**Background**

Schools and clubs teach programming with small vehicles that stop at the first door sill or cable cover. We want a six-motor rocker-bogie rover kit which pupils build, program and drive by phone over obstacles, and which is taken apart again for the next class. We plan on 500 kits a year.

**Goals**

- Carry 0.3 kg on a free patch of floor near its middle, with the body within 5 degrees of level.
- Climb a 20 mm step, loaded.
- Drive at 0.15 m/s or more on the level.
- Turn on the spot on classroom floors, from polished vinyl to rubber matting.
- Run for 0.8 h on a charge at an average 8 W, mostly driving straight.
- Survive being picked up by any part of the body's top with its payload aboard.

**Constraints**

- At most 280 mm long, 190 mm wide and 210 mm high, to fit the storage bays, and 1.3 kg without payload.
- Nothing may stand out sideways past the tyres, because it will rub along walls and furniture.
- It takes the Uno R3 controller board that the lessons use, 68.6 x 53.3 mm, and a Bluetooth serial link. It runs from 7.4 V packs, for which schools have chargers.
- Pupils build it with common hand tools, without soldering or wet glue.
- Dry indoor use, 10 to 35 °C.
- Works cost: 90 euros a kit, with tooling written off over two years.
- We are a small maker of teaching kits. We have printers, a router, a laser cutter and a bench for electronics. Regular suppliers cast, stamp, bend, mill, turn, forge and weld metal, wind springs, mould plastics and rubber, and make circuit boards.

The designer's answer:

## What the step and the pupils' hands ask

I allow 1.1 kg for the rover. With 0.3 kg aboard it weighs 13.7 N, or 2.3 N a station on average. Three cases size the structure:

- One station carries half the weight over a bump, doubled for shock: 14 N.
- The loaded rover is snatched up by one roof strip: 2 x 13.7 = 27 N.
- A wheel of 30 mm radius stands against a 20 mm edge. Its lever is √(30² − 10²) = 28 mm, so it needs 2.3 N x 28 mm = 0.065 N m.

## Choices that set the layout

| Question | Taken | Rejected, and why |
|---|---|---|
| Steering | Skid steering, each side on one channel | Steered corners: four more actuators with joints and leads, against a 90 euro kit |
| Wheels at a station | A pair, one on each end of the motor's shaft | One wheel: the shaft runs in a plastic case 18.8 mm thick. Half the weight, 25.5 mm out, puts a couple of 6.9 x 25.5 / 18.8 = 9 N on it. A pair cancels this on level ground |
| Gear motor | TT type, 1:120 | 1:48: the 1:120 should stall at about 0.085 N m with three sharing a bridge. At 1:48 that falls to 0.034 N m, under the 0.065 needed |
| Body pitch | Two springs on each rocker's lever | A differential bar: it crosses the body and needs its own pivot and links |
| Frame | Laser-cut and routed 3 mm sheet | Moulded panels: nine shapes at an assumed 3,000 euros a mould, over 1,000 kits, cost 27 euros each |

## Legs that let one wheel rise

The axles stand 94.5 and 91.9 mm apart, so 60 mm tyres clear each other by about 32 mm when level, and by 24 mm with the bogie at its stop. With the middle wheel on a 20 mm ridge, the bogie tips by asin(20/92) = 12.6°. The knee rises 9 mm and tips the rocker 3.7° the other way. Together that is 16.3°, so the bogie's stop stands at 19°. The front wheel may rise 25°.

Rocker and bogie both clamp a gearbox between two plates, so both have the same 18.8 mm gap. I stagger them by 3.7 mm: one sheet, a 0.5 mm bush flange and half the 0.4 mm end play. Every motor then fits without spacers, and the rear wheels run 3.7 mm further out on each side.

The pivots are 5 mm brass bushes in 5.25 mm holes. Each bush is 3.4 mm long, so a locknut clamps the bush and leaves the 3 mm plate free.

## Springs under the floor's edge

Each rocker has an upright lever, 25 mm from pivot to spring post. Springs of 1.03 and 1.52 N/mm pull it forward and back: 2.55 x 25² = 1,590 N mm/rad, or 28 N mm a degree. With 3 N at the front end of the free floor between battery and controller, 53 mm ahead of the pivot, the body tips 3 x 53 / (2 x 28) = 2.8°. Its own height above the pivot adds a little.

The rear spring pulls 12 N against 11 N, because the body is tail-heavy. Both are still stretched at the 15° stops, the rear one by 1.5 mm, so their loops stay on. A light third spring, 0.6 N, helps the middle wheels up a step. The axles are almost evenly spaced, and the bogie's lie 46 mm either side of the knee. The spring's 48 N mm about the knee therefore put 48 / (3 x 46) = 0.35 N more on each front and each rear station, and take 0.7 N off each middle one.

## Materials and processes at 500 kits

| Pieces | Material | Process, and what it asks |
|---|---|---|
| Floor, walls, strips | Acrylic, 3 mm | Laser cutting: flat shapes, with tabs, and slots 0.4 mm wider than the sheet, which varies from 2.85 to 3.15 |
| Brackets, leg plates | Polycarbonate, 3 mm | Routing: a 2 mm cutter, and a 0.8 mm one for the brackets' nut slots and tab roots |
| Heat sink's guard | ABS | Printing on our own machines: 3 g, standing on its feet, with support under the slotted roof, broken out from below |
| Bushes, spring posts, lever spacers | Brass C360, nickel-plated | Turning; posts from 5.5 mm hexagon bar, so one spanner fits posts and M3 nuts |
| Wheels, hubs | ABS | Injection moulding: 6,000 of each a year carry a mould; 1° draft |
| Tyres | Natural rubber | Compression moulding; bore 3% under the rim |
| Lever springs; bogie springs | Spring steel; stainless steel 304 | Coiling |
| Driver board | FR4 | Etched and soldered |

Acrylic leaves the laser with clean edges and insulates the boards. It is brittle, and a fall onto a hard floor may crack a leg made of it. Broken edges cut, so the rocker and bogie plates, and the brackets that carry them, are polycarbonate, routed because a laser chars it; that costs machine time. The body's panels are still acrylic and can crack the same way. That hazard is open: they must become polycarbonate too.

Panels meet by tabs and M3 screws in captive nuts. At 0.03 N m a screw pulls 50 N, which presses the two ledges under the narrowest nut, 5.3 mm wide, with 50 / (2.1 x 3) = 8 MPa. They are therefore tightened with the fingers only.

## Wheel screws kept behind the tyre

Three 2.2 x 8 tapping screws enter each wheel from inside. After 2.2 mm of hub flange and a 1.5 mm boss, their ends lie 4.3 mm outside the wheel's middle plane, and the tyre's side lies at 5.25. The next stock length, 10 mm, would stand 1.05 mm past the tyre.

## Power, heat and leads

A two-cell, 1,000 mAh pack feeds an L298N bridge, which loses about 2 V and leaves some 5.4 V for 3 to 6 V motors. Running, the chip loses 2.3 W; on a 16 K/W sink that is 37 K above the room. I estimate 6 W in a turn. The sink bears that for about a minute before the board lowers its current limit. In a 35 °C room it reaches 72 °C just running, which can burn a pupil's finger. A guard therefore stands 2 mm clear of the sink and its chip, with slots 4 mm wide, too narrow for a finger. The driver board's two rear nuts hold it. These temperatures, and that minute, are for a bare sink: with the guard on, the heat of both must be measured. The board lowers its limit near 85 °C, so in a 35 °C room the guard may add no more than 13 K to the running sink. The parts that set this limit, and the board's regulator, fuse and diodes, aren't in the model yet and must be given their places.

Each leg's motors are wired in parallel and come soldered. One pair of leads runs between the plates, with slack at the pivots, and up through a grommet. There a cable tie takes the pull, before a keyed plug. The main switch in the rear wall is also the stop.

## Building it and opening it again

1. Fit tyres and hubs to the wheels.
2. Build each leg lying on its outer face. The motor screws stand 8 mm proud and lead the inner plates on. Press on the wheels.
3. Fit controller, driver board with its guard, battery and leads to the open floor, and program the controller.
4. Screw on the cabin and push the leads onto the switch through the open roof. Screw on the legs, hook on the lever springs, and stick in the radio last.

The battery's plug lies in the open nose, on leads long enough to lift the pack out for charging.

## Check against the brief

| Target | Verdict |
|---|---|
| 0.3 kg, within 5° | Met: about 3° at the worst place |
| 20 mm step | Open; travel suffices on paper. At 1.3 kg a front wheel alone needs (2.6 + 0.35) N x 28 mm = 0.083 N m of about 0.085, which leaves next to no margin. The other wheels' push eases that: push and grip must be worked out, or the bogie spring weakened, before the test |
| 0.15 m/s | Met: 70 rpm gives 0.22 m/s unloaded, and 0.17 at 0.02 N m a motor |
| Turning on the spot | Missed on rubber matting, where I expect it hardly to turn; to be tested on vinyl, where it may hop. The eight front and rear wheels must become omni wheels, whose rollers give way sideways; their cost, their weight and their grip on the step are to be checked |
| 0.8 h at 8 W | Met: 7.4 Wh / 8 W = 0.93 h; much turning shortens it |
| Picked up by its top | To be tested; a roof strip sees 14 MPa, the joints are unproven |
| 280 x 190 x 210 mm | Met: 246 x 165 x 184 |
| 1.3 kg | To be checked: 1.1 kg with plain tyres, estimated; the eight omni wheels may add 0.2 kg in all, so 25 g a wheel |
| Nothing past the tyres | Met with plain tyres: screw ends 0.95 mm behind; to be checked on the omni wheels, whose frames may stand out past the rollers |
| Controller, radio, 7.4 V | Met for the 68.6 x 53.3 mm Uno and the 7.4 V pack; the HC-06 can't serve iPhones, so the buyer must say whether a Bluetooth LE module has to replace it |
| Hand tools only | Met: the switch's leads have push-on sleeves; board and motor leads come soldered |
| Taken apart for each class | To be tested: hub ribs, wheel threads and locknuts wear. Each rebuild takes two new cable ties, which the kit must include |
| 10 to 35 °C | To be measured: at 35 °C it hangs on the guard's 13 K |
| 90 euros | Not costed, which must be done before release; skid steering, stock motors and untooled panels serve it, eight omni wheels and routed plates work against it |

Besides the acrylic panels, two faults remain, and one trade-off is mine. Twin tyres on tall, narrow legs scrub in a turn and can rock the rover onto two diagonal stations; the omni wheels must cure both. The right wall covers the USB socket, so a built rover is reprogrammed from above, at the ICSP header, which takes a programmer; the wall must get an opening for the USB plug. The motors have no encoders, so the rover cannot measure its own travel.

## Wheels still to change

The model that follows still has plain tyres at every station. They miss a goal, and that holds up the release. What has to be worked out is an omni wheel 60 mm across that fits the hub and the room beside the leg, adds no more than 25 g, and still climbs the step.

design.py (build123d, millimetres) builds the pieces and their assembly, and ends with product, the parts list, where each made piece names the folder of its shop programs. Its other words: bodies: what moves as one, the first standing still; joins: how the copies of a body hold; joints: a tree, each at 0 in the pose drawn; stops: copies that meet at the end of a range; rolls: how it runs on the floor; springs: their two ends; cables: drawn only; order: each copy with the way it comes from, and how far; show: about six seconds of the product at work; along: threaded on before the wire is fixed; carries: the load of its use; yearly: how many are made in a year; spec: the ratings, loads, sizes and flows of such a product; drives: what moves each axis; tools: tool points with their payload. Part 1 of 2:

FILE: design.py
"""Six-motor rocker-bogie rover kit: laser-cut acrylic body, routed polycarbonate legs, twelve moulded wheels, sprung suspension."""
import math

from build123d import *

# The body's sizes are measured from the rockers' pivot axis: x forward, y to the left, z up.

# ---- sheet and its joints
SHEET = 3  # extruded acrylic to ISO 7823-2, 2.85 to 3.15 thick; the legs' polycarbonate is bought to the same limits
SLOT_PLAY = 0.4
TAB_LEAD = 0.5
M3, M3_PITCH, M3_CORE = 3, 0.5, 2.5
M3_HOLE, M3_WIDE_HOLE = 3.2, 3.4  # ISO 273 fine and medium
NUT_POCKET_W, NUT_POCKET_H = 5.7, 2.6  # ISO 4032 M3
NUT_SEAT = 3  # sheet between the edge and a captive nut
CORNER_RELIEF = 0.4  # against cracks, beside the ledges that the nut bears on; also the radius of the router's small cutter

# ---- body
FLOOR_TOP = 34
FLOOR_UNDER = FLOOR_TOP - SHEET
FLOOR_REAR, FLOOR_FRONT, FLOOR_WIDTH, FLOOR_CORNER = -108, 108, 150, 6
BODY_WIDTH = 136
WALL_REAR, WALL_FRONT, WALL_HEIGHT = -111, 104, 63
WALL_Y = (BODY_WIDTH - SHEET) / 2
NOSE_LENGTH, NOSE_HEIGHT, WALL_CORNER = 57.5, 9, 1
WALL_SCREWS_X = (-45.5, 40.5)
WALL_TABS_X, WALL_TAB = (-85, -2.5, 80), 16
WINDOW_X, WINDOW_Z, WINDOW_PITCH = -47, 74, 32  # the middle one of three
WINDOW_L, WINDOW_H, WINDOW_CORNER = 27, 18, 3
CAB_WINDOW_X, CAB_WINDOW_Z, CAB_WINDOW_L, CAB_WINDOW_H = 38, 51.5, 33, 31
STRIP_LENGTH, STRIP_WIDTH = BODY_WIDTH - 2 * SHEET, 42
STRIP_SCREW = 6.5  # from the strip's edge
STRIP_TAB_AT, STRIP_TAB = 27, 10  # from the screw
ROOF_Z, REAR_ROOF_X, FRONT_ROOF_X = 93, -102.5, 15  # the roof strips' screws
REAR_WALL_X, REAR_WALL_Z = -106.5, 46.5  # the rear wall's screws
GROMMET_X, GROMMET_HOLE, GROMMET_BORE = -28, 8, 5  # a leg's plug passes the hole, and the slit grommet goes round its lead afterwards
GROMMET_D, GROMMET_LIP, GROMMET_BARB = 11, 2, 0.75
BUNDLE_D, TIE_W, TIE_T, TIE_HEAD = 3, 2.5, 1, (5, 3.6, 4.7)  # a cable tie above each grommet takes the leads' pull

# ---- TT gear motor with a shaft on both sides; its ratio is 1:120
GEARBOX_W, GEARBOX_T, GEARBOX_NOSE, GEARBOX_BACK = 22.5, 18.8, 11.3, 26.3
NECK_END, NECK_FLATS = 37, 17.2
CAN_END, CAN_D, CAN_FLATS = 45.5, 20.2, 15.1
CAP_END, CAP_BOSS_END = 50, 52
MOTOR_TAB_Y, MOTOR_TAB_END = 7, 52.5
MOTOR_STRAP_W, MOTOR_STRAP_T, MOTOR_HOOK_X = 7, 0.6, 32
SHAFT_D, SHAFT_FLATS, SHAFT_OUT = 5.4, 3.7, 9
MOTOR_SCREW_X, MOTOR_SCREW_PITCH = 20.5, 17.5
PEG_X, PEG_D, LUG_X = 11, 4, 14.3
SEAM_Z, SEAM = 3, 0.3  # between the case's halves
CASE_PIN_D, CASE_PIN_PITCH, CASE_PINS_X = 1.5, 18, (7.5, -24.3)
CRIMP_W, CRIMP_PITCH = 2, 5.5  # the can's tabs in the end cap

# ---- legs
LEG_Y = 64  # the rocker's outer face; depths across a leg are measured inward from it
LEG_W, LEG_TIP_R, LEG_TAPER = 26, 9, 16
HUB_HOLE, PEG_HOLE = 10.4, 4.5
MOTOR_WINDOW_FROM, MOTOR_WINDOW_L, MOTOR_WINDOW_W = 25, 27, 13
LEG_SLOPE = 45
KNEE, BOGIE_LEG = (49, -11.5), 65
REAR_AXLE = (-91.5, KNEE[1] - BOGIE_LEG * math.sin(math.radians(LEG_SLOPE)))
BAR_W, KNEE_END, SHOULDER_R = 19, 7, 8
LEVER_Z, LEVER_ROOT_W, LEVER_TOP_R = 25, 12, 4.5
ROCKER_TRAVEL = 15  # each way
MIDDLE_LIFT, FRONT_LIFT = 19, 25  # the bogie's travel from level
STOP_RADIUS, STOP_ANGLE, STOP_RIM = 19, 150, 6  # the bogie's stop, from the knee
STOP_PLAY = 0.8  # across the stops' slots
ROCKER_POST = (-43.5, -18.5)
BOGIE_POST_ALONG, BOGIE_POST_ACROSS, EAR_R = 82, 6, 5  # from the knee along the middle leg
BRACKET_HALF = 57
FRONT_POST = (52, 23)  # its spring passes 1.9 under the head of the wall's screw
REAR_POST = (-38, LEVER_Z)  # clear of the wall's screw above it
BRACKET_SCREWS_X, BRACKET_TAB, BRACKET_EYE_R = (-47, 30), 24, 9
BRACKET_HEEL, BRACKET_CHIN = (-42, 9), (30, 16)

# ---- pivots and spring posts
BUSH_D, BUSH_L, FLANGE_D, FLANGE_T = 5, 3.4, 8, 0.5
PIVOT_HOLE = 5.25
END_PLAY = BUSH_L - SHEET
STAGGER = SHEET + FLANGE_T + END_PLAY / 2
POST_AF = 5.5  # hexagon bar; a spring's loop slips over a post's head and lies in the neck behind it
LEVER_POST = {"foot": 3.1, "neck_d": 2.5, "neck": 2.2, "head_d": 4.5, "head": 1.3}
BOGIE_POST = {"foot": 6.1, "neck_d": 4.3, "neck": 1.2, "head_d": 5.3, "head": 0.8}
STUD_L, STUD_LEAD, RELIEF_D, RELIEF_L = 8, 0.4, 2.3, 1.5  # the lever post's M3 stud
SPACER_D, SPACER_THREAD = 6, 7  # tapped M3 from both ends
EDGE_BREAK = 0.2
WASHER_T = 0.5
ROCKER_IN = SHEET + GEARBOX_T  # depth of the inner rocker plate
BOGIE_IN = STAGGER + ROCKER_IN
BRACKET_DEPTHS = (STAGGER, ROCKER_IN - STAGGER)
REAR_DEPTH = SHEET + GEARBOX_T / 2  # the rear motor's middle
BOGIE_DEPTH = REAR_DEPTH + STAGGER

# ---- tension springs with a loop at each end
# The lever springs hold the body's pitch with 28 N mm a degree on each side: the rated payload tips it 2 deg.
FRONT_SPRING = {"outer": 6.5, "wire": 0.9, "coils": 37, "free": 44.8}  # 1.03 N/mm, 11 N as fitted
REAR_SPRING = {"outer": 6.5, "wire": 0.9, "coils": 25, "free": 33.7}  # 1.52 N/mm, 12 N as fitted, to hold the tail-heavy body level
# The bogie spring only helps the middle wheels up a step: its 48 N mm about the knee leave 1 N of the rover's weight on them.
BOGIE_SPRING = {"outer": 6.8, "wire": 0.4, "coils": 44, "free": 30.4}  # 0.019 N/mm, 0.6 N as fitted, and still taut at the bogie's stop
HOOK_PITCH = 1  # two loops lie side by side on the lever's post

# ---- wheels; heights are measured outward from the wheel's middle plane
TYRE_D, TYRE_SHOULDER, WHEEL_W = 60, 4, 10.5
RIM_D, RIM_WALL = 50.5, 1.8
BEAD_H, BEAD_W, BEAD_CREST = 0.4, 3, 1  # it bites into the tyre
TYRE_STRETCH = 1.5  # the bore is moulded 3 % under the rim
WEB_IN, WEB_OUT = -2, 0.5
BOSS_D, BOSS_FOOT_D, BOSS_TOP = 23, 28, 3.3
DISH_D, DISH_RIM_D, DISH_RIM_W, DISH_DEPTH = 22, 26, 1.2, 3
SCREW_BOSS_D, SCREW_BOSS_H = 4.4, 1.5  # they give the screws two diameters of thread
DIMPLE_D, DIMPLE_DEPTH = 4, 0.4  # round each screw on the outer face
WHEEL_SLOTS, WHEEL_SLOT_R, WHEEL_SLOT_W, WHEEL_SLOT_ARC, WHEEL_SLOT_CORNER = 4, 17.75, 7, 58, 2.5
WHEEL_SCREWS, WHEEL_SCREW_R, WHEEL_SCREW_ANGLE = 3, 7.8, 10
TAPPING_D, TAPPING_PILOT, TAPPING_HOLE = 2.2, 1.75, 2.4
TAPPING_L = 8
WHEEL_Y = 25.5  # from the motor's middle
HUB_FLANGE_D, HUB_FLANGE_T, HUB_D = 21.8, 2.2, 8.6
HUB_GAP, HUB_FLOOR, HUB_CORE_D = 1, 1.6, 5
HUB_GATE_FLAT = 0.7  # on the flange's rim, it keeps the gate's scar clear of the wheel's dish
HUB_PRESS, HUB_GRIP = 0.05, 3  # the socket's straight end
RIB_R, RIB_H, RIB_PITCH, RIB_LEAD = 0.4, 0.1, 2.2, 1.5  # two crush ribs on each flat: 0.25 tight in all
HUB_L = WHEEL_Y - SCREW_BOSS_H - GEARBOX_T / 2 - HUB_GAP
DRAFT = 1

# ---- electrics
PCB, STANDOFF_L = 1.6, 3
BOARD_Z = FLOOR_TOP + STANDOFF_L
PIN_PITCH, PIN, CONTACT, SOCKET_H, PLUG_L = 2.54, 0.64, 0.6, 8.5, 14  # 0.1 inch headers with square pins
UNO_AT = (106.5, -40.5)  # the corner by the barrel jack; the USB socket faces the right wall, so the built rover is programmed from above, at the ICSP header
UNO_L, UNO_W = 68.6, 53.34  # Arduino Uno R3 outline, holes and sockets
UNO_HOLES = ((13.97, 2.54), (66.04, 7.62), (66.04, 35.56), (15.24, 50.8))
UNO_SOCKETS = {"power": (27.94, 2.54, 8), "analog": (50.8, 2.54, 6), "high": (18.8, 50.8, 10), "low": (45.72, 50.8, 8)}  # first pin, pins
DRIVER_AT, DRIVER_SIZE, DRIVER_CORNER, DRIVER_HOLE_PITCH = (-69, -3), 43, 1, 37  # all its terminals' screws lie clear of the roof strip
SINK_FACE_X, SINK_L, SINK_W, SINK_H, SINK_BASE, SINK_FINS = -8.5, 16, 23, 25, 5, 5  # the fins' ends overhang the board
CHIP_ROW_X, CHIP_ROW_GAP, CHIP_PINS, CHIP_PIN_HOLE = SINK_FACE_X + 9.58, 5.08, 15, 1  # Multiwatt-15
CHIP_W, CHIP_TAB_T, CHIP_HOLE_Z = 20, 1.6, 19
GUARD_WALL, GUARD_GAP, GUARD_L, GUARD_FOOT = 1.2, 2, 25, (6, 8, 2)  # a hood that keeps fingers off the heat sink and the chip
GUARD_SLOT, GUARD_PITCH, GUARD_SLOT_H, GUARD_SILL = 4, 6, 17, 7
GUARD_MOUTH_W, GUARD_MOUTH_H = 22, 4  # over the chip's pins
GUARD_NOTCH = (3.8, 5.8, 7.4)  # the corner beside the main switch
TERMINAL_PITCH, TERMINAL_HOLE, TERMINAL_FRONT, TERMINAL_MOUTH_Z = 5, 1.3, 4, 3.6
TERMINALS = {"right": (7, -17.3, 0, 2), "left": (7, 17.3, 180, 2), "supply": (17.3, -6.3, 90, 3)}  # x, y, turn, poles
CONTROL_AT, CONTROL_PINS, CONTROL_PITCH, CONTROL_HOLE = (18, 8.4), 5, 2, 0.75  # JST PH
BATTERY_AT, BATTERY_SIZE, BATTERY_CREASE_Z = (0.5, -3), (25, 54, 19), 13
BATTERY_PAD_SIZE = (20, 50, 3)  # hook and loop, against sliding
STRAP_Y, STRAP_W, STRAP_T = -15, 10, 1.2
BATTERY_PLUG_AT, BATTERY_PLUG_SIZE = (36, -24), (18, 6, 4)  # in the open nose, on leads long enough to lift it out
LEG_SOCKET_AT, LEG_SOCKET_SIZE = (-42, 33), (15, 6.8, 4.2)  # between the roof strips, one on each side
LEG_PLUG_SIZE, LEG_PLUG_IN, LEG_PLUG_KEY, LEG_PLUG_GRIP = (13, 5.4, 2.8), 7, 0.8, 0.04
RADIO_AT, RADIO_L, RADIO_W = (22, 45), 37, 16
PAD_X, PAD_SIZE = 15, (20, 14, 3)  # the radio peels off it to free a bracket's screw
SWITCH_AT, SWITCH_CUT_L, SWITCH_CUT_W, SWITCH_DEPTH = (25, 24), 19.4, 13, 12.5  # on the rear wall
SWITCH_TILT, SWITCH_TABS, SWITCH_TAB_L = 10, (0, 7), 7.5
SLEEVE_SIZE, SLEEVE_MOUTH = (3.2, 6.6, 14), (0.76, 4.9, 8)  # push-on sleeves on the switch's tabs

ON_BASE = (Align.CENTER, Align.CENTER, Align.MIN)
HANGING = (Align.CENTER, Align.CENTER, Align.MAX)


def polar(radius, angle, centre=(0, 0)):
    return centre[0] + radius * math.cos(math.radians(angle)), centre[1] + radius * math.sin(math.radians(angle))


def turned(point, angle):
    return polar(point[1], angle + 90, polar(point[0], angle))


def taper(length):
    return length * math.tan(math.radians(DRAFT))


def nearest(shapes, *points):
    return [shapes.sort_by_distance((*p, 0))[0] for p in points]


MIDDLE_LEG, FRONT_LEG = 180 + LEG_SLOPE, -LEG_SLOPE  # from the knee
MIDDLE_AXLE, FRONT_AXLE = polar(BOGIE_LEG, MIDDLE_LEG), polar(BOGIE_LEG, FRONT_LEG)
BOGIE_EAR = turned((BOGIE_POST_ALONG, -BOGIE_POST_ACROSS), MIDDLE_LEG)
STOP = polar(STOP_RADIUS, STOP_ANGLE, KNEE)
LEVER = (0, LEVER_Z)


# ---------------------------------------------------------------- features of the plates
def nut_slot(screw_length):
    """A cross-shaped slot for an M3 screw and its nut; it runs from the edge at y = 0 toward +y."""
    with BuildSketch() as slot:
        Rectangle(M3_HOLE, screw_length - SHEET + 0.6, align=(Align.CENTER, Align.MIN))
        with Locations((0, NUT_SEAT)):
            Rectangle(NUT_POCKET_W, NUT_POCKET_H, align=(Align.CENTER, Align.MIN))
        with Locations((0, NUT_SEAT + CORNER_RELIEF)):
            SlotCenterToCenter(NUT_POCKET_W, 2 * CORNER_RELIEF)
        ends = (NUT_POCKET_W / 2, NUT_SEAT + NUT_POCKET_H), (M3_HOLE / 2, screw_length - SHEET + 0.6)
        fillet(nearest(slot.vertices(), *[(way * x, y) for way in (-1, 1) for x, y in ends]), CORNER_RELIEF)
    return slot.sketch


def tab(length):
    """A tab with a lead-in; it stands out from the edge at y = 0 toward -y."""
    with BuildSketch() as tongue:
        Rectangle(length, SHEET, align=(Align.CENTER, Align.MAX))
        chamfer(tongue.vertices().group_by(Axis.Y)[0], TAB_LEAD)
    return tongue.sketch


def leg_outline(length):
    """A limb from its axle at the origin along +x."""
    with BuildSketch() as limb:
        with BuildLine():
            flank = math.degrees(math.atan2(LEG_W / 2, LEG_TAPER) + math.acos(LEG_TIP_R / math.hypot(LEG_TAPER, LEG_W / 2)))
            Polyline(polar(LEG_TIP_R, flank), (LEG_TAPER, LEG_W / 2), (length, LEG_W / 2), (length, -LEG_W / 2), (LEG_TAPER, -LEG_W / 2), polar(LEG_TIP_R, -flank))
            CenterArc((0, 0), LEG_TIP_R, flank, 360 - 2 * flank)
        make_face()
    return limb.sketch


def motor_cutouts(outer):
    """For a TT gear motor that lies from its axle at the origin along +x. An outer plate locates it; an inner one drops over its screws."""
    with BuildSketch() as cutouts:
        Circle(HUB_HOLE / 2)
        if outer:
            with Locations((PEG_X, 0)):
                Circle(PEG_HOLE / 2)
        with Locations((MOTOR_SCREW_X, -MOTOR_SCREW_PITCH / 2), (MOTOR_SCREW_X, MOTOR_SCREW_PITCH / 2)):
            Circle((M3_HOLE if outer else M3_WIDE_HOLE) / 2)
        with Locations((MOTOR_WINDOW_FROM + MOTOR_WINDOW_L / 2, 0)):
            RectangleRounded(MOTOR_WINDOW_L, MOTOR_WINDOW_W, 1)
    return cutouts.sketch


def strip_outline():
    """A cross strip: its two screws lie on the x axis."""
    with BuildSketch() as strip:
        with Locations((0, -STRIP_SCREW)):
            Rectangle(STRIP_LENGTH, STRIP_WIDTH, align=(Align.CENTER, Align.MIN))
        for end in (-1, 1):
            with Locations(Location((end * STRIP_LENGTH / 2, STRIP_TAB_AT), end * 90)):
                add(tab(STRIP_TAB))
            with Locations(Location((end * STRIP_LENGTH / 2, 0), end * 90)):
                add(nut_slot(10), mode=Mode.SUBTRACT)
    return strip.sketch


def rocker_outline(outer):
    half, slope = BAR_W / 2, math.radians(LEG_SLOPE)
    edge_x = lambda centre, offset, z, way: centre[0] + way * (z - centre[1]) / math.tan(slope) + offset / math.sin(slope)
    rear_top, rear_under = (edge_x(REAR_AXLE, -LEG_W / 2, half, 1), half), (edge_x(REAR_AXLE, LEG_W / 2, -half, 1), -half)
    front_top, front_under = (edge_x(KNEE, half, half, -1), half), (edge_x(KNEE, -half, -half, -1), -half)
    tip = polar(KNEE_END, FRONT_LEG, KNEE)
    tip_top, tip_under = polar(half, FRONT_LEG + 90, tip), polar(half, FRONT_LEG - 90, tip)
    limb = MOTOR_WINDOW_FROM + MOTOR_WINDOW_L
    limb_end = polar(limb, LEG_SLOPE, REAR_AXLE)
    with BuildSketch() as rocker:
        Polygon(polar(LEG_W / 2, LEG_SLOPE - 90, limb_end), rear_under, front_under, tip_under, tip_top, front_top, rear_top, polar(LEG_W / 2, LEG_SLOPE + 90, limb_end), align=None)
        fillet(nearest(rocker.vertices(), rear_top, front_top, rear_under, front_under, tip_under), SHOULDER_R)
        fillet(nearest(rocker.vertices(), tip_top), 1)
        with Locations(Location(REAR_AXLE, LEG_SLOPE)):
            add(leg_outline(limb))
            add(motor_cutouts(outer), mode=Mode.SUBTRACT)
        Polygon((-LEVER_ROOT_W / 2, half), (LEVER_ROOT_W / 2, half), (LEVER_TOP_R, LEVER_Z), (-LEVER_TOP_R, LEVER_Z), align=None)
        fillet(nearest(rocker.vertices(), (-LEVER_ROOT_W / 2, half), (LEVER_ROOT_W / 2, half)), 1.5)
        with Locations(LEVER):
            Circle(LEVER_TOP_R)
        with Locations((0, 0), LEVER, KNEE):
            Circle(M3_HOLE / 2, mode=Mode.SUBTRACT)
    return rocker.sketch


def bogie_outline(outer):
    """Two limbs at a right angle; the knee is the origin."""
    stations = Location(MIDDLE_AXLE, MIDDLE_LEG - 180), Location(FRONT_AXLE, FRONT_LEG + 180)
    with BuildSketch() as bogie:
        Circle(LEG_W / 2)
        with Locations(*stations):
            add(leg_outline(BOGIE_LEG))
        fillet(nearest(bogie.vertices(), (0, -LEG_W / 2 / math.cos(math.radians(LEG_SLOPE)))), 2)
        with Locations(*stations):
            add(motor_cutouts(outer), mode=Mode.SUBTRACT)
        Circle(PIVOT_HOLE / 2, mode=Mode.SUBTRACT)
    return bogie.sketch


def arc_slot(radius, start, end, width, pin):
    """A slot about the origin in which a pin runs from one angle to the other, and no further."""
    play = math.degrees((width - pin) / 2 / radius)
    with BuildSketch() as slot:
        SlotArc(Edge.make_circle(radius, start_angle=start + play, end_angle=end - play), width)
    return slot.sketch


UNO_SCREWS = [(UNO_AT[0] - v, UNO_AT[1] + u) for u, v in UNO_HOLES[:3]]  # the fourth hole lies too near a socket for a screw's head
DRIVER_SCREWS = [(DRIVER_AT[0] + i * DRIVER_HOLE_PITCH / 2, DRIVER_AT[1] + j * DRIVER_HOLE_PITCH / 2) for i in (-1, 1) for j in (-1, 1)]
WALL_SCREWS = [(x, side * WALL_Y) for side in (-1, 1) for x in WALL_SCREWS_X]
BRACKETS_Y = [side * (LEG_Y - depth - SHEET / 2) for side in (-1, 1) for depth in BRACKET_DEPTHS]
BRACKET_SCREWS = [(x, y) for y in BRACKETS_Y for x in BRACKET_SCREWS_X]
GROMMET_Y = LEG_Y - REAR_DEPTH  # midway between a leg's brackets


# ---------------------------------------------------------------- pieces cut from sheet
def make_floor():
    with BuildPart() as floor:
        with BuildSketch():
            with Locations(((FLOOR_REAR + FLOOR_FRONT) / 2, 0)):
                RectangleRounded(FLOOR_FRONT - FLOOR_REAR, FLOOR_WIDTH, FLOOR_CORNER)
            with Locations(*[(x, side * WALL_Y) for x in WALL_TABS_X for side in (-1, 1)]):
                Rectangle(WALL_TAB + SLOT_PLAY, SHEET + SLOT_PLAY, mode=Mode.SUBTRACT)
            with Locations(*[(0, y) for y in BRACKETS_Y]):
                Rectangle(BRACKET_TAB + SLOT_PLAY, SHEET + SLOT_PLAY, mode=Mode.SUBTRACT)
            with Locations(*WALL_SCREWS, *BRACKET_SCREWS, *UNO_SCREWS, *DRIVER_SCREWS):
                Circle(M3_HOLE / 2, mode=Mode.SUBTRACT)
            with Locations((GROMMET_X, -GROMMET_Y), (GROMMET_X, GROMMET_Y)):
                Circle(GROMMET_HOLE / 2, mode=Mode.SUBTRACT)
            with Locations(*[(BATTERY_AT[0] + end * (BATTERY_SIZE[0] + SHEET) / 2, STRAP_Y) for end in (-1, 1)]):
                SlotCenterToCenter(STRAP_W, SHEET, rotation=90, mode=Mode.SUBTRACT)
        extrude(amount=SHEET)
    return floor.part


def make_side_wall():
    top = FLOOR_TOP + WALL_HEIGHT
    with BuildPart() as wall:
        with BuildSketch() as outline:
            Polygon((WALL_REAR, FLOOR_TOP), (WALL_FRONT, FLOOR_TOP), (WALL_FRONT, FLOOR_TOP + NOSE_HEIGHT), (WALL_FRONT - NOSE_LENGTH, top), (WALL_REAR, top), align=None)
            fillet(outline.vertices().filter_by(lambda v: v.Y > FLOOR_TOP + 1 or v.X < FLOOR_REAR), WALL_CORNER)
            with Locations(*[(x, FLOOR_TOP) for x in WALL_TABS_X]):
                add(tab(WALL_TAB))
            with Locations(*[(x, FLOOR_TOP) for x in WALL_SCREWS_X]):
                add(nut_slot(12), mode=Mode.SUBTRACT)
            with Locations((WINDOW_X, WINDOW_Z)):
                with GridLocations(WINDOW_PITCH, 0, 3, 1):
                    RectangleRounded(WINDOW_L, WINDOW_H, WINDOW_CORNER, mode=Mode.SUBTRACT)
            with Locations((REAR_ROOF_X, ROOF_Z), (FRONT_ROOF_X, ROOF_Z), (REAR_WALL_X, REAR_WALL_Z)):
                Circle(M3_HOLE / 2, mode=Mode.SUBTRACT)
            with Locations((REAR_ROOF_X + STRIP_TAB_AT, ROOF_Z), (FRONT_ROOF_X - STRIP_TAB_AT, ROOF_Z), Location((REAR_WALL_X, REAR_WALL_Z + STRIP_TAB_AT), 90)):
                Rectangle(STRIP_TAB + SLOT_PLAY, SHEET + SLOT_PLAY, mode=Mode.SUBTRACT)
        extrude(amount=SHEET)
        with BuildSketch() as cab_window:
            with Locations((CAB_WINDOW_X, CAB_WINDOW_Z)):
                Polygon((0, 0), (CAB_WINDOW_L, 0), (0, CAB_WINDOW_H), align=None)
            fillet(cab_window.vertices(), 0.5)
        extrude(amount=SHEET, mode=Mode.SUBTRACT)
    return wall.part


def make_roof_strip():
    with BuildPart() as strip:
        extrude(strip_outline(), amount=SHEET)
    return strip.part


def make_rear_wall():
    with BuildPart() as wall:
        with BuildSketch():
            add(strip_outline())
            with Locations(SWITCH_AT):
                Rectangle(SWITCH_CUT_L, SWITCH_CUT_W, mode=Mode.SUBTRACT)
        extrude(amount=SHEET)
    return wall.part


def make_leg_bracket():
    eye = [polar(BRACKET_EYE_R, a) for a in (-110, -45)]
    with BuildPart() as bracket:
        with BuildSketch() as outline:
            with BuildLine():
                corners = BRACKET_CHIN, (BRACKET_HALF - 4, BRACKET_CHIN[1]), (BRACKET_HALF, BRACKET_CHIN[1] + 4), (-BRACKET_HALF, FLOOR_UNDER - 5), BRACKET_HEEL
                Polyline(eye[1], *corners[:3], (BRACKET_HALF, FLOOR_UNDER), (-BRACKET_HALF, FLOOR_UNDER), *corners[3:], eye[0])
                RadiusArc(*eye, -BRACKET_EYE_R)
            make_face()
            fillet(nearest(outline.vertices(), *corners), 4)
            with Locations(Location((0, FLOOR_UNDER), 180)):
                add(tab(BRACKET_TAB))
            with Locations((-BRACKET_TAB / 2, FLOOR_UNDER), (BRACKET_TAB / 2, FLOOR_UNDER)):
                Circle(CORNER_RELIEF, mode=Mode.SUBTRACT)  # the router clears the tab's roots, so that the bracket seats on the floor
            with Locations(*[Location((x, FLOOR_UNDER), 180) for x in BRACKET_SCREWS_X]):
                add(nut_slot(10), mode=Mode.SUBTRACT)
            Circle(PIVOT_HOLE / 2, mode=Mode.SUBTRACT)
            with Locations(REAR_POST, FRONT_POST):
                Circle(M3_HOLE / 2, mode=Mode.SUBTRACT)
            add(arc_slot(LEVER_Z, 90 - ROCKER_TRAVEL, 90 + ROCKER_TRAVEL, SPACER_D + STOP_PLAY, SPACER_D), mode=Mode.SUBTRACT)  # the rocker's stops
        extrude(amount=SHEET)
    return bracket.part


def make_outer_rocker():
    with BuildPart() as plate:
        with BuildSketch():
            add(rocker_outline(outer=True))
            with Locations(ROCKER_POST):
                Circle(M3_HOLE / 2, mode=Mode.SUBTRACT)
        extrude(amount=SHEET)
    return plate.part


def make_inner_rocker():
    with BuildPart() as plate:
        with BuildSketch():
            add(rocker_outline(outer=False))
            with Locations(STOP):
                Circle(M3_HOLE / 2, mode=Mode.SUBTRACT)
        extrude(amount=SHEET)
    return plate.part


def make_outer_bogie():
    with BuildPart() as plate:
        with BuildSketch():
            add(bogie_outline(outer=True))
            SlotCenterPoint(((MIDDLE_AXLE[0] + BOGIE_EAR[0]) / 2, (MIDDLE_AXLE[1] + BOGIE_EAR[1]) / 2), BOGIE_EAR, 2 * EAR_R)  # ear for the spring
            with Locations(MIDDLE_AXLE):
                Circle(HUB_HOLE / 2, mode=Mode.SUBTRACT)
            with Locations(BOGIE_EAR):
                Circle(M3_HOLE / 2, mode=Mode.SUBTRACT)
        extrude(amount=SHEET)
    return plate.part


def make_inner_bogie():
    first, last = STOP_ANGLE - FRONT_LIFT, STOP_ANGLE + MIDDLE_LIFT
    with BuildPart() as plate:
        with BuildSketch() as outline:
            add(bogie_outline(outer=False))
            add(arc_slot(STOP_RADIUS, first, last, 2 * STOP_RIM, 2 * STOP_RIM))  # lobe for the bogie's stops
            Polygon(polar(LEG_W / 2 - 4, first - 40), polar(STOP_RIM, first - 90, polar(STOP_RADIUS, first)), polar(STOP_RADIUS, first), polar(STOP_RADIUS, last), polar(LEG_W / 2 - 4, last), align=None)
            add(arc_slot(STOP_RADIUS, first, last, BUSH_D + STOP_PLAY, BUSH_D), mode=Mode.SUBTRACT)
            fillet(nearest(outline.vertices(), polar(STOP_RADIUS + 1, last + 20)), 1)
        extrude(amount=SHEET)
    return plate.part


# ---------------------------------------------------------------- turned pieces
def make_pivot_bush():
    with BuildPart() as bush:
        Cylinder(FLANGE_D / 2, FLANGE_T, align=ON_BASE)
        Cylinder(BUSH_D / 2, FLANGE_T + BUSH_L, align=ON_BASE)
        chamfer(bush.edges().group_by(Axis.Z)[-1], EDGE_BREAK)
        Hole(M3_HOLE / 2)
    return bush.part


def post_length(sizes):
    return sizes["foot"] + sizes["neck"] + sizes["head"]


def neck_height(sizes):
    return sizes["foot"] + sizes["neck"] / 2


def headed_post(sizes):
    """It stands on its hexagon foot at z = 0."""
    with BuildPart() as post:
        with BuildSketch():
            RegularPolygon(POST_AF / 2, 6, major_radius=False)
        extrude(amount=sizes["foot"])
        Cylinder(sizes["neck_d"] / 2, post_length(sizes), align=ON_BASE)
        with Locations((0, 0, post_length(sizes))):
            Cylinder(sizes["head_d"] / 2, sizes["head"], align=HANGING)
        chamfer(post.edges().group_by(Axis.Z)[-1], EDGE_BREAK)
    return post.part


def make_bogie_post():
    with BuildPart() as post:
        add(headed_post(BOGIE_POST))
        Hole(M3 / 2)
    return post.part


def make_lever_post():
    with BuildPart() as post:
        add(headed_post(LEVER_POST))
        Cylinder(RELIEF_D / 2, RELIEF_L, align=HANGING)
        with Locations((0, 0, -RELIEF_L)):
            Cylinder(M3 / 2, STUD_L - RELIEF_L, align=HANGING)
        chamfer(post.edges().group_by(Axis.Z)[0], STUD_LEAD)
    return post.part


def make_lever_spacer():
    with BuildPart() as spacer:
        Cylinder(SPACER_D / 2, GEARBOX_T, align=ON_BASE)
        chamfer(spacer.edges().filter_by(GeomType.CIRCLE), EDGE_BREAK)
        Hole(M3_CORE / 2)
        with Locations((0, 0, SPACER_THREAD), (0, 0, GEARBOX_T)):
            Hole(M3 / 2, SPACER_THREAD)
    return spacer.part


# ---------------------------------------------------------------- moulded pieces
def wheel_screw_locations():
    return PolarLocations(WHEEL_SCREW_R, WHEEL_SCREWS, WHEEL_SCREW_ANGLE)


def wheel_slot():
    with BuildSketch() as slot:
        Circle(WHEEL_SLOT_R + WHEEL_SLOT_W / 2)
        Circle(WHEEL_SLOT_R - WHEEL_SLOT_W / 2, mode=Mode.SUBTRACT)
        Polygon((0, 0), polar(RIM_D, -WHEEL_SLOT_ARC / 2), polar(RIM_D, WHEEL_SLOT_ARC / 2), align=None, mode=Mode.INTERSECT)
        fillet(slot.vertices().filter_by(lambda v: abs(v.Y) > 1), WHEEL_SLOT_CORNER)
    return slot.sketch


def make_wheel():
    half, bore, bead_foot = WHEEL_W / 2, RIM_D / 2 - RIM_WALL, RIM_D / 2 + taper(WHEEL_W / 2)
    seat = [(RIM_D / 2, -half), (bead_foot, -BEAD_W / 2), (bead_foot + BEAD_H, -BEAD_CREST / 2), (bead_foot + BEAD_H, BEAD_CREST / 2), (bead_foot, BEAD_W / 2), (RIM_D / 2, half)]
    inner_root, outer_root = (bore - 2 * taper(half + WEB_IN), WEB_IN), (bore - 2 * taper(half - WEB_OUT), WEB_OUT)
    with BuildPart() as wheel:
        with BuildSketch(Plane.XZ) as section:
            boss = [(BOSS_FOOT_D / 2, WEB_OUT), (BOSS_D / 2, BOSS_TOP)]
            dish = [(DISH_D / 2, 0), (DISH_D / 2 + 2 * taper(DISH_DEPTH), -DISH_DEPTH), (DISH_D / 2 + DISH_RIM_W, -DISH_DEPTH), (DISH_RIM_D / 2, WEB_IN)]
            Polygon((0, 0), *dish, inner_root, (bore, -half), *seat, (bore, half), outer_root, *boss, (0, BOSS_TOP), align=None)
            fillet(nearest(section.vertices(), inner_root, outer_root, boss[1]), 1.5)
            fillet(nearest(section.vertices(), (bore, -half), (bore, half)), 0.5)
        revolve(axis=Axis.Z)
        with wheel_screw_locations():
            Cylinder(SCREW_BOSS_D / 2, SCREW_BOSS_H, align=HANGING)
            with Locations((0, 0, BOSS_TOP)):
                Cone(DIMPLE_D / 2 - DIMPLE_DEPTH, DIMPLE_D / 2, DIMPLE_DEPTH, align=HANGING, mode=Mode.SUBTRACT)
        with BuildSketch():
            with PolarLocations(0, WHEEL_SLOTS):
                add(wheel_slot())
            with wheel_screw_locations():
                Circle(TAPPING_PILOT / 2)
        extrude(amount=half, both=True, mode=Mode.SUBTRACT)
    return wheel.part


def make_tyre():
    with BuildPart() as tyre:
        Cylinder(TYRE_D / 2, WHEEL_W)
        fillet(tyre.edges().filter_by(GeomType.CIRCLE), TYRE_SHOULDER)
        Hole((RIM_D - TYRE_STRETCH) / 2)
        chamfer(tyre.edges(Select.LAST).filter_by(GeomType.CIRCLE), TYRE_STRETCH / 2)
    return tyre.part


def make_hub():
    """Its flange bears on the wheel's screw bosses at z = 0; the socket takes the TT motor's flatted shaft."""
    socket = SHAFT_OUT - HUB_GAP
    core = HUB_L - socket - HUB_FLOOR
    with BuildPart() as hub:
        with BuildSketch(Plane.XZ) as section:
            root = (HUB_D / 2 + taper(HUB_L), -HUB_FLANGE_T)
            Polygon((0, -core), (0, -HUB_L), (HUB_D / 2, -HUB_L), root, (HUB_FLANGE_D / 2, -HUB_FLANGE_T), (HUB_FLANGE_D / 2, 0), (HUB_CORE_D / 2 + taper(core), 0), (HUB_CORE_D / 2, -core), align=None)
            fillet(nearest(section.vertices(), root, (HUB_D / 2, -HUB_L), (HUB_CORE_D / 2, -core)), 0.5)
        revolve(axis=Axis.Z)
        split(bisect_by=Plane.YZ.offset(HUB_GATE_FLAT - HUB_FLANGE_D / 2), keep=Keep.TOP)
        with BuildSketch(Plane.XY.offset(socket - HUB_GRIP - HUB_L)) as grip:
            Circle((SHAFT_D - HUB_PRESS) / 2)
            Rectangle(SHAFT_FLATS - HUB_PRESS, 2 * SHAFT_D, mode=Mode.INTERSECT)
        extrude(amount=HUB_GRIP, mode=Mode.SUBTRACT)
        extrude(grip.sketch, amount=HUB_GRIP - socket, taper=-0.6, mode=Mode.SUBTRACT)
        chamfer(hub.faces().sort_by(Axis.Z)[0].inner_wires()[0].edges(), 0.3)
        with Locations((0, 0, socket - HUB_GRIP - HUB_L)):
            with GridLocations(SHAFT_FLATS - HUB_PRESS + 2 * (RIB_R - RIB_H), RIB_PITCH, 2, 2):
                Cylinder(RIB_R, HUB_GRIP, align=ON_BASE)
                Cone(RIB_R / 2, RIB_R, RIB_LEAD, align=HANGING)
        with wheel_screw_locations():
            Hole(TAPPING_HOLE / 2)
    return hub.part


# ---------------------------------------------------------------- springs
def spring_envelope(sizes, length):
    with BuildPart() as spring:
        Cylinder(sizes["outer"] / 2, length, align=ON_BASE)
        Hole(sizes["outer"] / 2 - sizes["wire"])
    return spring.part


def fitted_length(sizes, post, start, end, slant):
    """Over both loops, round the necks of two posts, of which the second lies further in by the slant."""
    return math.hypot(math.dist(start, end), slant) + post["neck_d"] + sizes["wire"]


BOGIE_ANCHOR = tuple(k + e for k, e in zip(KNEE, BOGIE_EAR))
REAR_SLANT, FRONT_SLANT = STAGGER + HOOK_PITCH / 2, STAGGER - HOOK_PITCH / 2
REAR_SPRING_L = fitted_length(REAR_SPRING, LEVER_POST, LEVER, REAR_POST, REAR_SLANT)
FRONT_SPRING_L = fitted_length(FRONT_SPRING, LEVER_POST, LEVER, FRONT_POST, FRONT_SLANT)
BOGIE_SPRING_L = fitted_length(BOGIE_SPRING, BOGIE_POST, ROCKER_POST, BOGIE_ANCHOR, STAGGER)


def make_rear_lever_spring():
    return spring_envelope(REAR_SPRING, REAR_SPRING_L)


def make_front_lever_spring():
    return spring_envelope(FRONT_SPRING, FRONT_SPRING_L)


def make_bogie_spring():
    return spring_envelope(BOGIE_SPRING, BOGIE_SPRING_L)


# ---------------------------------------------------------------- the driver board
def terminal_pins(name):
    x, y, turn, poles = TERMINALS[name]
    return [polar((k - (poles - 1) / 2) * TERMINAL_PITCH, turn, (x, y)) for k in range(poles)]


CHIP_PIN_SPOTS = [(CHIP_ROW_X - k % 2 * CHIP_ROW_GAP, (k - CHIP_PINS // 2) * PIN_PITCH / 2) for k in range(CHIP_PINS)]
CONTROL_PIN_SPOTS = [(CONTROL_AT[0], CONTROL_AT[1] + (k - CONTROL_PINS // 2) * CONTROL_PITCH) for k in range(CONTROL_PINS)]


def make_heat_guard():
    """A slotted hood over the heat sink and its chip, printed as it stands, with support under its roof; the driver board's top is z = 0."""
    length, width, height = GUARD_L + 2 * GUARD_WALL, SINK_W + 2 * (GUARD_GAP + GUARD_WALL), SINK_H + GUARD_GAP + GUARD_WALL
    rear = SINK_FACE_X - SINK_L - GUARD_GAP - GUARD_WALL
    with BuildPart() as guard:
        with Locations((rear + length / 2, 0, 0)):
            Box(length, width, height, align=ON_BASE)
            Box(GUARD_L, width - 2 * GUARD_WALL, height - GUARD_WALL, align=ON_BASE, mode=Mode.SUBTRACT)
        with Locations((rear + length / 2, 0, GUARD_SILL)):
            with GridLocations(GUARD_PITCH, 0, 4, 1):
                Box(GUARD_SLOT, 2 * width, GUARD_SLOT_H, align=ON_BASE, mode=Mode.SUBTRACT)
            with GridLocations(0, GUARD_PITCH, 1, 4):
                Box(2 * length, GUARD_SLOT, GUARD_SLOT_H, align=ON_BASE, mode=Mode.SUBTRACT)
        with Locations((rear + length / 2, 0, height)):
            with GridLocations(GUARD_PITCH, 0, 4, 1):
                Box(GUARD_SLOT, GUARD_MOUTH_W, 4 * GUARD_WALL, mode=Mode.SUBTRACT)
        with Locations((rear + length, 0, 0)):
            Box(4 * GUARD_WALL, GUARD_MOUTH_W, GUARD_MOUTH_H, align=ON_BASE, mode=Mode.SUBTRACT)
        with Locations((rear, -width / 2, height)):
            Box(*GUARD_NOTCH, mode=Mode.SUBTRACT)
        with Locations((-DRIVER_HOLE_PITCH / 2, 0, 0)):
            with GridLocations(0, DRIVER_SIZE - GUARD_FOOT[1], 1, 2):
                Box(*GUARD_FOOT, align=ON_BASE)
            with GridLocations(0, DRIVER_HOLE_PITCH, 1, 2):
                Cylinder(M3_WIDE_HOLE / 2, GUARD_FOOT[2], align=ON_BASE, mode=Mode.SUBTRACT)
    return guard.part


def make_driver_board():
    with BuildPart() as board:
        with BuildSketch():
            RectangleRounded(DRIVER_SIZE, DRIVER_SIZE, DRIVER_CORNER)
            with GridLocations(DRIVER_HOLE_PITCH, DRIVER_HOLE_PITCH, 2, 2):
                Circle(M3_HOLE / 2, mode=Mode.SUBTRACT)
            with Locations(*CHIP_PIN_SPOTS):
                Circle(CHIP_PIN_HOLE / 2, mode=Mode.SUBTRACT)
            with Locations(*[pin for name in TERMINALS for pin in terminal_pins(name)]):
                Circle(TERMINAL_HOLE / 2, mode=Mode.SUBTRACT)
            with Locations(*CONTROL_PIN_SPOTS):
                Circle(CONTROL_HOLE / 2, mode=Mode.SUBTRACT)
        extrude(amount=PCB)
    return board.part


# ---------------------------------------------------------------- bought: fasteners
def pan_screw(d, length, head_d, head_h, lead_in):
    with BuildPart() as screw:
        with BuildSketch(Plane.XZ):
            with BuildLine():
                Polyline((0.28 * head_d, head_h), (0, head_h), (0, -length), (d / 2 - lead_in, -length), (d / 2, lead_in - length), (d / 2, 0), (head_d / 2, 0), (head_d / 2, 0.45 * head_h))
                RadiusArc((head_d / 2, 0.45 * head_h), (0.28 * head_d, head_h), -0.7 * head_h)
            make_face()
        revolve(axis=Axis.Z)
        with BuildSketch(Plane.XY.offset(head_h)):  # cross recess
            Rectangle(0.5 * head_d, 0.13 * head_d)
            Rectangle(0.13 * head_d, 0.5 * head_d)
        extrude(amount=-0.6 * head_h, mode=Mode.SUBTRACT)
    return screw.part


def make_screw(length):  # ISO 7045 M3
    return pan_screw(M3, length, 5.6, 2.4, 0.36)


def make_wheel_screw():  # thread-forming screw for plastics, with a blunt end
    return pan_screw(TAPPING_D, TAPPING_L, 4.2, 1.8, 0.4)


def make_nut(locking=False):  # ISO 4032 M3, or ISO 10511 M3 with its nylon ring
    with BuildPart() as nut:
        with BuildSketch():
            RegularPolygon(2.75, 6, major_radius=False, rotation=30)
        extrude(amount=2.4)
        if locking:
            Cylinder(2.6, 4, align=ON_BASE)
            chamfer(nut.edges().group_by(Axis.Z)[-1], 0.4)
        Hole(M3 / 2)
    return nut.part


def make_ring(outside, length):
    with BuildPart() as ring:
        Cylinder(outside / 2, length, align=ON_BASE)
        Hole(M3_HOLE / 2)
    return ring.part


# ---------------------------------------------------------------- bought: TT gear motor; its shaft is the z axis and the motor lies toward -x
def flatted(diameter, flats, start):
    with BuildSketch(Plane.YZ.offset(-start)) as section:
        Circle(diameter / 2)
        Rectangle(2 * diameter, flats, mode=Mode.INTERSECT)
    return section.sketch


def make_gearbox():
    with BuildPart() as box:
        with Locations((GEARBOX_NOSE, 0, 0)):
            Box(GEARBOX_NOSE + GEARBOX_BACK, GEARBOX_W, GEARBOX_T, align=(Align.MAX, Align.CENTER, Align.CENTER))
        fillet(box.edges().filter_by(Axis.Z).group_by(Axis.X)[-1], 5)
        extrude(flatted(GEARBOX_W - 0.1, NECK_FLATS, GEARBOX_BACK), amount=GEARBOX_BACK - NECK_END)
        with BuildSketch(Plane.XY.offset(SEAM_Z)):
            with Locations((GEARBOX_NOSE, 0)):
                Rectangle(GEARBOX_NOSE + GEARBOX_BACK, GEARBOX_W, align=(Align.MAX, Align.CENTER))
                with Locations((-SEAM, 0)):
                    RectangleRounded(2 * NECK_END, GEARBOX_W - 2 * SEAM, 5 - SEAM, align=(Align.MAX, Align.CENTER), mode=Mode.SUBTRACT)
        extrude(amount=SEAM, mode=Mode.SUBTRACT)
        with Locations(*[(x, end * CASE_PIN_PITCH / 2, GEARBOX_T / 2) for x in CASE_PINS_X for end in (-1, 1)]):
            Hole(CASE_PIN_D / 2, CASE_PIN_D)
        with Locations((-MOTOR_HOOK_X, 0, 0)):
            Box(2.5, 3.5, NECK_FLATS + 4)  # hooks for the strap
        with BuildSketch():
            with Locations((LUG_X - 2.7, 0)):
                SlotCenterToCenter(5.4, 5.4)
            with Locations((LUG_X, 0)):
                Circle(M3 / 2 - 0.1, mode=Mode.SUBTRACT)
        extrude(amount=1.5, both=True)
        with Locations((-PEG_X, 0, -GEARBOX_T / 2)):
            Cylinder(PEG_D / 2, 2, align=HANGING)
        with Locations((-MOTOR_SCREW_X, -MOTOR_SCREW_PITCH / 2), (-MOTOR_SCREW_X, MOTOR_SCREW_PITCH / 2)):
            Hole(M3_HOLE / 2)
        Hole(SHAFT_D / 2 + 0.05)
    return box.part


def make_motor_can():
    with BuildPart() as can:
        extrude(flatted(CAN_D, CAN_FLATS, NECK_END), amount=NECK_END - CAN_END)
    return can.part


def make_motor_cap():
    with BuildPart() as cap:
        extrude(flatted(CAN_D, CAN_FLATS, CAN_END), amount=CAN_END - CAP_END)
        chamfer(cap.faces().sort_by(Axis.X)[0].edges(), 0.6)
        with BuildSketch(Plane.YZ.offset(-CAN_END)):
            with GridLocations(CAN_D, CRIMP_PITCH, 2, 2):
                Rectangle(3, CRIMP_W)
        extrude(amount=CAN_END - CAP_END, mode=Mode.SUBTRACT)
        with BuildSketch(Plane.YZ.offset(-CAP_END)):
            Circle(5)
        extrude(amount=CAP_END - CAP_BOSS_END)
        with BuildSketch(Plane.YZ.offset(-CAP_END)):
            with Locations((-MOTOR_TAB_Y, 0), (MOTOR_TAB_Y, 0)):
                Rectangle(0.4, 2.2)  # solder tabs
        extrude(amount=CAP_END - MOTOR_TAB_END)
    return cap.part


def make_motor_strap():
    with BuildPart() as strap:
        with BuildSketch(Plane.XZ):
            with Locations((-CAP_BOSS_END, 0)):
                with Locations((-MOTOR_STRAP_T, 0)):
                    RectangleRounded(CAP_BOSS_END, NECK_FLATS + 2 * MOTOR_STRAP_T, 2 + MOTOR_STRAP_T, align=(Align.MIN, Align.CENTER))
                RectangleRounded(CAP_BOSS_END, NECK_FLATS, 2, align=(Align.MIN, Align.CENTER), mode=Mode.SUBTRACT)
            with Locations((4 - MOTOR_HOOK_X, 0)):
                Rectangle(CAP_BOSS_END, GEARBOX_W, align=(Align.MIN, Align.CENTER), mode=Mode.SUBTRACT)
        extrude(amount=MOTOR_STRAP_W / 2, both=True)
        with Locations((-MOTOR_HOOK_X, 0, 0)):
            Box(2.7, 3.7, GEARBOX_W, mode=Mode.SUBTRACT)
    return strap.part


def make_motor_shaft():
    with BuildPart() as shaft:
        Cylinder(SHAFT_D / 2, GEARBOX_T + 2 * SHAFT_OUT)
        with GridLocations(SHAFT_FLATS + SHAFT_D, 0, 2, 1):
            with Locations((0, 0, -(GEARBOX_T + SHAFT_OUT) / 2), (0, 0, (GEARBOX_T + SHAFT_OUT) / 2)):
                Box(SHAFT_D, SHAFT_D, SHAFT_OUT, mode=Mode.SUBTRACT)
    return shaft.part


# ---------------------------------------------------------------- bought: controller, from the corner by its jack; its top is z = 0
def uno_pin(socket, k):
    u, v, _ = UNO_SOCKETS[socket]
    return u + k * PIN_PITCH, v


def make_controller_board():
    with BuildPart() as board:
        with BuildSketch():
            Polygon((0, 0), (66.04, 0), (66.04, 2.54), (UNO_L, 5.08), (UNO_L, 37.85), (66.04, 40.39), (66.04, 51.82), (64.52, UNO_W), (0, UNO_W), align=None)
            with Locations(*UNO_HOLES):
                Circle(M3_HOLE / 2, mode=Mode.SUBTRACT)
        extrude(amount=-PCB)
    return board.part


def make_controller_sockets():
    with BuildPart() as parts:
        for name, (_, _, pins) in UNO_SOCKETS.items():
            with Locations(uno_pin(name, (pins - 1) / 2)):
                Box(pins * PIN_PITCH, PIN_PITCH, SOCKET_H, align=ON_BASE)
                with Locations((0, 0, SOCKET_H)):
                    with GridLocations(PIN_PITCH, 0, pins, 1):
                        Box(CONTACT, CONTACT, 6.5, align=HANGING, mode=Mode.SUBTRACT)
        with BuildSketch(Plane.YZ.offset(-1.8)):  # barrel jack 5.5 x 2.1
            with Locations((7.9, 0)):
                Rectangle(9, 6.5, align=(Align.CENTER, Align.MIN))
            with Locations((7.9, 6.5)):
                Circle(4.2)
        extrude(amount=13)
        with Locations((-0.1, 7.9, 0)):
            Box(3.4, 9, 11, align=ON_BASE)
        with BuildSketch(Plane.YZ.offset(-1.8)):
            with Locations((7.9, 6.5)):
                Circle(3.1)
                Circle(1, mode=Mode.SUBTRACT)
        extrude(amount=9, mode=Mode.SUBTRACT)
        with Locations((46, 22)):
            Box(7, 7, 1.2, align=ON_BASE)  # processor
        with Locations((21, 33)):
            Box(10, 4, 1.5, align=ON_BASE)  # USB bridge
        with Locations((7, 18)):
            Box(3.5, 6.5, 1.6, align=ON_BASE)  # regulator
        with Locations((64.9, 28)):
            Box(2 * PIN_PITCH, 3 * PIN_PITCH, PIN_PITCH, align=ON_BASE)  # programming header
            with GridLocations(PIN_PITCH, PIN_PITCH, 2, 3):
                Box(PIN, PIN, SOCKET_H, align=ON_BASE)
    return parts.part


def make_controller_cans():
    with BuildPart() as parts:
        with Locations((1.8, 38.1)):
            Box(16.3, 12, 11, align=ON_BASE)  # USB-B
        with BuildSketch(Plane.YZ.offset(-6.35)):
            with Locations((38.1, 5.8)):
                Rectangle(8.5, 7.8)
                Rectangle(5.6, 3.2, mode=Mode.SUBTRACT)
        extrude(amount=8.5, mode=Mode.SUBTRACT)
        with Locations((18, 9.5), (25, 9.5)):
            Cylinder(3.1, 5.5, align=ON_BASE)  # capacitors
        with BuildSketch():
            with Locations((55.5, 24), (20, 25)):
                SlotOverall(11, 4.5, rotation=90)  # crystals
        extrude(amount=3.5)
        with Locations((6, 49)):
            Box(6, 6, 2.5, align=ON_BASE)  # reset button
            Cylinder(1.6, 4, align=ON_BASE)
        with Locations((31, 22), (31, 41), (58, 42), (60, 13), (24, 17)):
            with GridLocations(2.6, 3.4, 2, 2):
                Box(1.2, 2, 0.7, align=ON_BASE)  # chip parts
    return parts.part


def make_jumper_plug(ways):
    """Its pins point down from z = 0."""
    with BuildPart() as plug:
        Box(ways * PIN_PITCH - 0.1, PIN_PITCH - 0.1, PLUG_L, align=ON_BASE)
        with GridLocations(PIN_PITCH, 0, ways, 1):
            Box(PIN, PIN, 6, align=HANGING)
    return plug.part


# ---------------------------------------------------------------- bought: radio, battery, grommets, switch
def make_radio_board():
    with BuildPart() as board:
        Box(RADIO_L, RADIO_W, PCB, align=ON_BASE)
        with Locations((-4.5, 0, PCB)):
            Box(27, 13, 0.8, align=ON_BASE)
    return board.part


def make_radio_chips():
    with BuildPart() as parts:
        with Locations((-5, 0, PCB + 0.8), (3.5, 0, PCB + 0.8)):
            Box(6, 7, 1, align=ON_BASE)
        with Locations((RADIO_L / 2 - PIN_PITCH / 2, 0, PCB)):
            Box(PIN_PITCH, 4 * PIN_PITCH, PIN_PITCH, align=ON_BASE)
        with Locations((RADIO_L / 2 + 3, 0, PCB + PIN_PITCH / 2)):
            with GridLocations(0, PIN_PITCH, 1, 4):
                Box(6, PIN, PIN)
    return parts.part

def make_radio_sleeve():
    with BuildPart() as sleeve:
        with BuildSketch(Plane.YZ.offset(-RADIO_L / 2)):
            with Locations((0, (PCB + 1.8) / 2)):
                RectangleRounded(RADIO_W + 0.6, PCB + 2.4, 0.3)
                Rectangle(RADIO_W, PCB + 1.8, mode=Mode.SUBTRACT)
        extrude(amount=RADIO_L - 4)
    return sleeve.part


def make_radio_plug():
    with BuildPart() as plug:
        Box(PLUG_L, 4 * PIN_PITCH, PIN_PITCH, align=(Align.MIN, Align.CENTER, Align.CENTER))
        with GridLocations(0, PIN_PITCH, 1, 4):
            Box(6.5, CONTACT, CONTACT, align=(Align.MIN, Align.CENTER, Align.CENTER), mode=Mode.SUBTRACT)
    return plug.part


def make_radio_pad():
    with BuildPart() as pad:
        Box(*PAD_SIZE, align=ON_BASE)
    return pad.part


def make_battery():
    with BuildPart() as pack:
        Box(*BATTERY_SIZE, align=ON_BASE)
        fillet(pack.edges(), 2)
        with BuildSketch(Plane.XY.offset(BATTERY_CREASE_Z)):  # the wrapper's edge
            Rectangle(*BATTERY_SIZE[:2])
            RectangleRounded(BATTERY_SIZE[0] - 2 * SEAM, BATTERY_SIZE[1] - 2 * SEAM, 2 - SEAM, mode=Mode.SUBTRACT)
        extrude(amount=SEAM, both=True, mode=Mode.SUBTRACT)
    return pack.part


def make_battery_pad():
    with BuildPart() as pad:
        Box(*BATTERY_PAD_SIZE, align=ON_BASE)
    return pad.part


def make_battery_strap():
    """It goes round the pack, its pad and the floor, whose underside is z = 0."""
    height = SHEET + BATTERY_PAD_SIZE[2] + BATTERY_SIZE[2]
    with BuildPart() as strap:
        with BuildSketch(Plane.XZ):
            with Locations((0, height / 2)):
                RectangleRounded(BATTERY_SIZE[0] + 2 * STRAP_T, height + 2 * STRAP_T, STRAP_T)
                Rectangle(BATTERY_SIZE[0], height, mode=Mode.SUBTRACT)
        extrude(amount=STRAP_W / 2, both=True)
    return strap.part


def make_battery_plug():
    with BuildPart() as plug:
        Box(*BATTERY_PLUG_SIZE, align=ON_BASE)
        chamfer(plug.edges().filter_by(Axis.X).group_by(Axis.Z)[-1], 0.8)
    return plug.part


def keyed_section(x, tight=0):
    """Across a leg's plug: two bevelled corners let it in one way only."""
    with BuildSketch() as section:
        Rectangle(LEG_PLUG_SIZE[1] - tight, LEG_PLUG_SIZE[2])
        chamfer(section.vertices().group_by(Axis.Y)[-1], LEG_PLUG_KEY)
    return Plane.YZ.offset(x) * section.sketch


def make_leg_socket():
    """Its mouth is at the origin and faces +x."""
    with BuildPart() as socket:
        Box(*LEG_SOCKET_SIZE, align=(Align.MAX, Align.CENTER, Align.CENTER))
        fillet(socket.edges().filter_by(Axis.X), 0.5)
        extrude(keyed_section(0, LEG_PLUG_GRIP), amount=-LEG_PLUG_IN, mode=Mode.SUBTRACT)
    return socket.part


def make_leg_plug():
    with BuildPart() as plug:
        extrude(keyed_section(-LEG_PLUG_IN), amount=LEG_PLUG_SIZE[0])
        chamfer(plug.faces().sort_by(Axis.X)[0].edges(), 0.3)
    return plug.part


def make_grommet():
    """Its groove lies between z = 0 and the floor's thickness."""
    with BuildPart() as grommet:
        Cone(GROMMET_HOLE / 2 - 0.5, GROMMET_HOLE / 2 + GROMMET_BARB, GROMMET_LIP, align=HANGING)
        Cylinder(GROMMET_HOLE / 2, SHEET, align=ON_BASE)
        with Locations((0, 0, SHEET)):
            Cylinder(GROMMET_D / 2, GROMMET_LIP, align=ON_BASE)
        Hole(GROMMET_BORE / 2)
        fillet(grommet.edges().group_by(Axis.Z)[-1], 0.8)
    return grommet.part


def make_cable_tie():
    with BuildPart() as tie:
        with Locations((-(BUNDLE_D + TIE_T) / 2, -(BUNDLE_D + TIE_HEAD[1]) / 2)):
            Box(*TIE_HEAD)
            fillet(tie.edges().filter_by(Axis.Y), 1)
            Box(2 * TIE_T, TIE_HEAD[1], TIE_W + 0.6, mode=Mode.SUBTRACT)
        with BuildSketch():
            Circle(BUNDLE_D / 2 + TIE_T)
            with Locations((-(BUNDLE_D + TIE_T) / 2, 0)):
                Rectangle(TIE_T, BUNDLE_D / 2 + TIE_HEAD[1], align=(Align.CENTER, Align.MAX))  # the tail, cut flush
            Circle(BUNDLE_D / 2, mode=Mode.SUBTRACT)
        extrude(amount=TIE_W / 2, both=True)
    return tie.part


def make_switch_housing():
    with BuildPart() as housing:
        Box(21, 15, 2, align=ON_BASE)
        fillet(housing.edges().filter_by(Axis.Z), 1)
        Box(SWITCH_CUT_L - 0.3, SWITCH_CUT_W - 0.3, SWITCH_DEPTH, align=HANGING)
        with BuildSketch(Plane.XZ):  # snap wedges
            end = SWITCH_CUT_L / 2 - 0.2
            Polygon((end, -SHEET + 0.2), (end, -8), (end + 0.7, -SHEET - 0.4), align=None)
            mirror(about=Plane.YZ)
        extrude(amount=3, both=True)
        with Locations((0, 0, -4.6)):
            Box(SWITCH_CUT_L - 2.5, SWITCH_CUT_W - 1.7, 8, align=ON_BASE, mode=Mode.SUBTRACT)
        with Locations((0, 0, 1)):
            Cylinder(0.65, SWITCH_CUT_W - 0.8, rotation=(90, 0, 0), mode=Mode.SUBTRACT)
        with Locations(*[(x, 0, -SWITCH_DEPTH) for x in SWITCH_TABS]):
            Box(0.8, 4.8, SWITCH_TAB_L, align=HANGING)
    return housing.part


def make_switch_sleeve():
    """Its mouth is at z = 0 and faces up."""
    with BuildPart() as sleeve:
        Box(*SLEEVE_SIZE, align=HANGING)
        Box(*SLEEVE_MOUTH, align=HANGING, mode=Mode.SUBTRACT)
    return sleeve.part


def make_switch_rocker():
    radius = SWITCH_CUT_L / 2 - 1.4
    rise = 1.3 + radius * math.tan(math.radians(SWITCH_TILT))
    with BuildPart() as rocker:
        with BuildSketch(Plane.XZ):
            Circle(radius)
            Polygon((0, 1.3), (-radius, rise), (-radius, -2), (radius, -2), (radius, rise), align=None, mode=Mode.INTERSECT)
        extrude(amount=SWITCH_CUT_W / 2 - 1, both=True)
        Cylinder(0.6, SWITCH_CUT_W - 0.9, rotation=(90, 0, 0))
    return rocker.part


# ---------------------------------------------------------------- bought: parts on the driver board, whose top is z = 0
def make_heat_sink():
    with BuildPart() as sink:
        with BuildSketch():
            with Locations((SINK_FACE_X, 0)):
                Rectangle(SINK_BASE, SINK_W, align=(Align.MAX, Align.CENTER))
                with GridLocations(0, (SINK_W - 1.2) / (SINK_FINS - 1), 1, SINK_FINS):
                    Rectangle(SINK_L, 1.2, align=(Align.MAX, Align.CENTER))
        extrude(amount=SINK_H)
        with BuildSketch(Plane.YZ.offset(SINK_FACE_X)):
            with Locations((0, CHIP_HOLE_Z)):
                Circle(M3 / 2)
        extrude(amount=-SINK_BASE - 1, mode=Mode.SUBTRACT)
    return sink.part
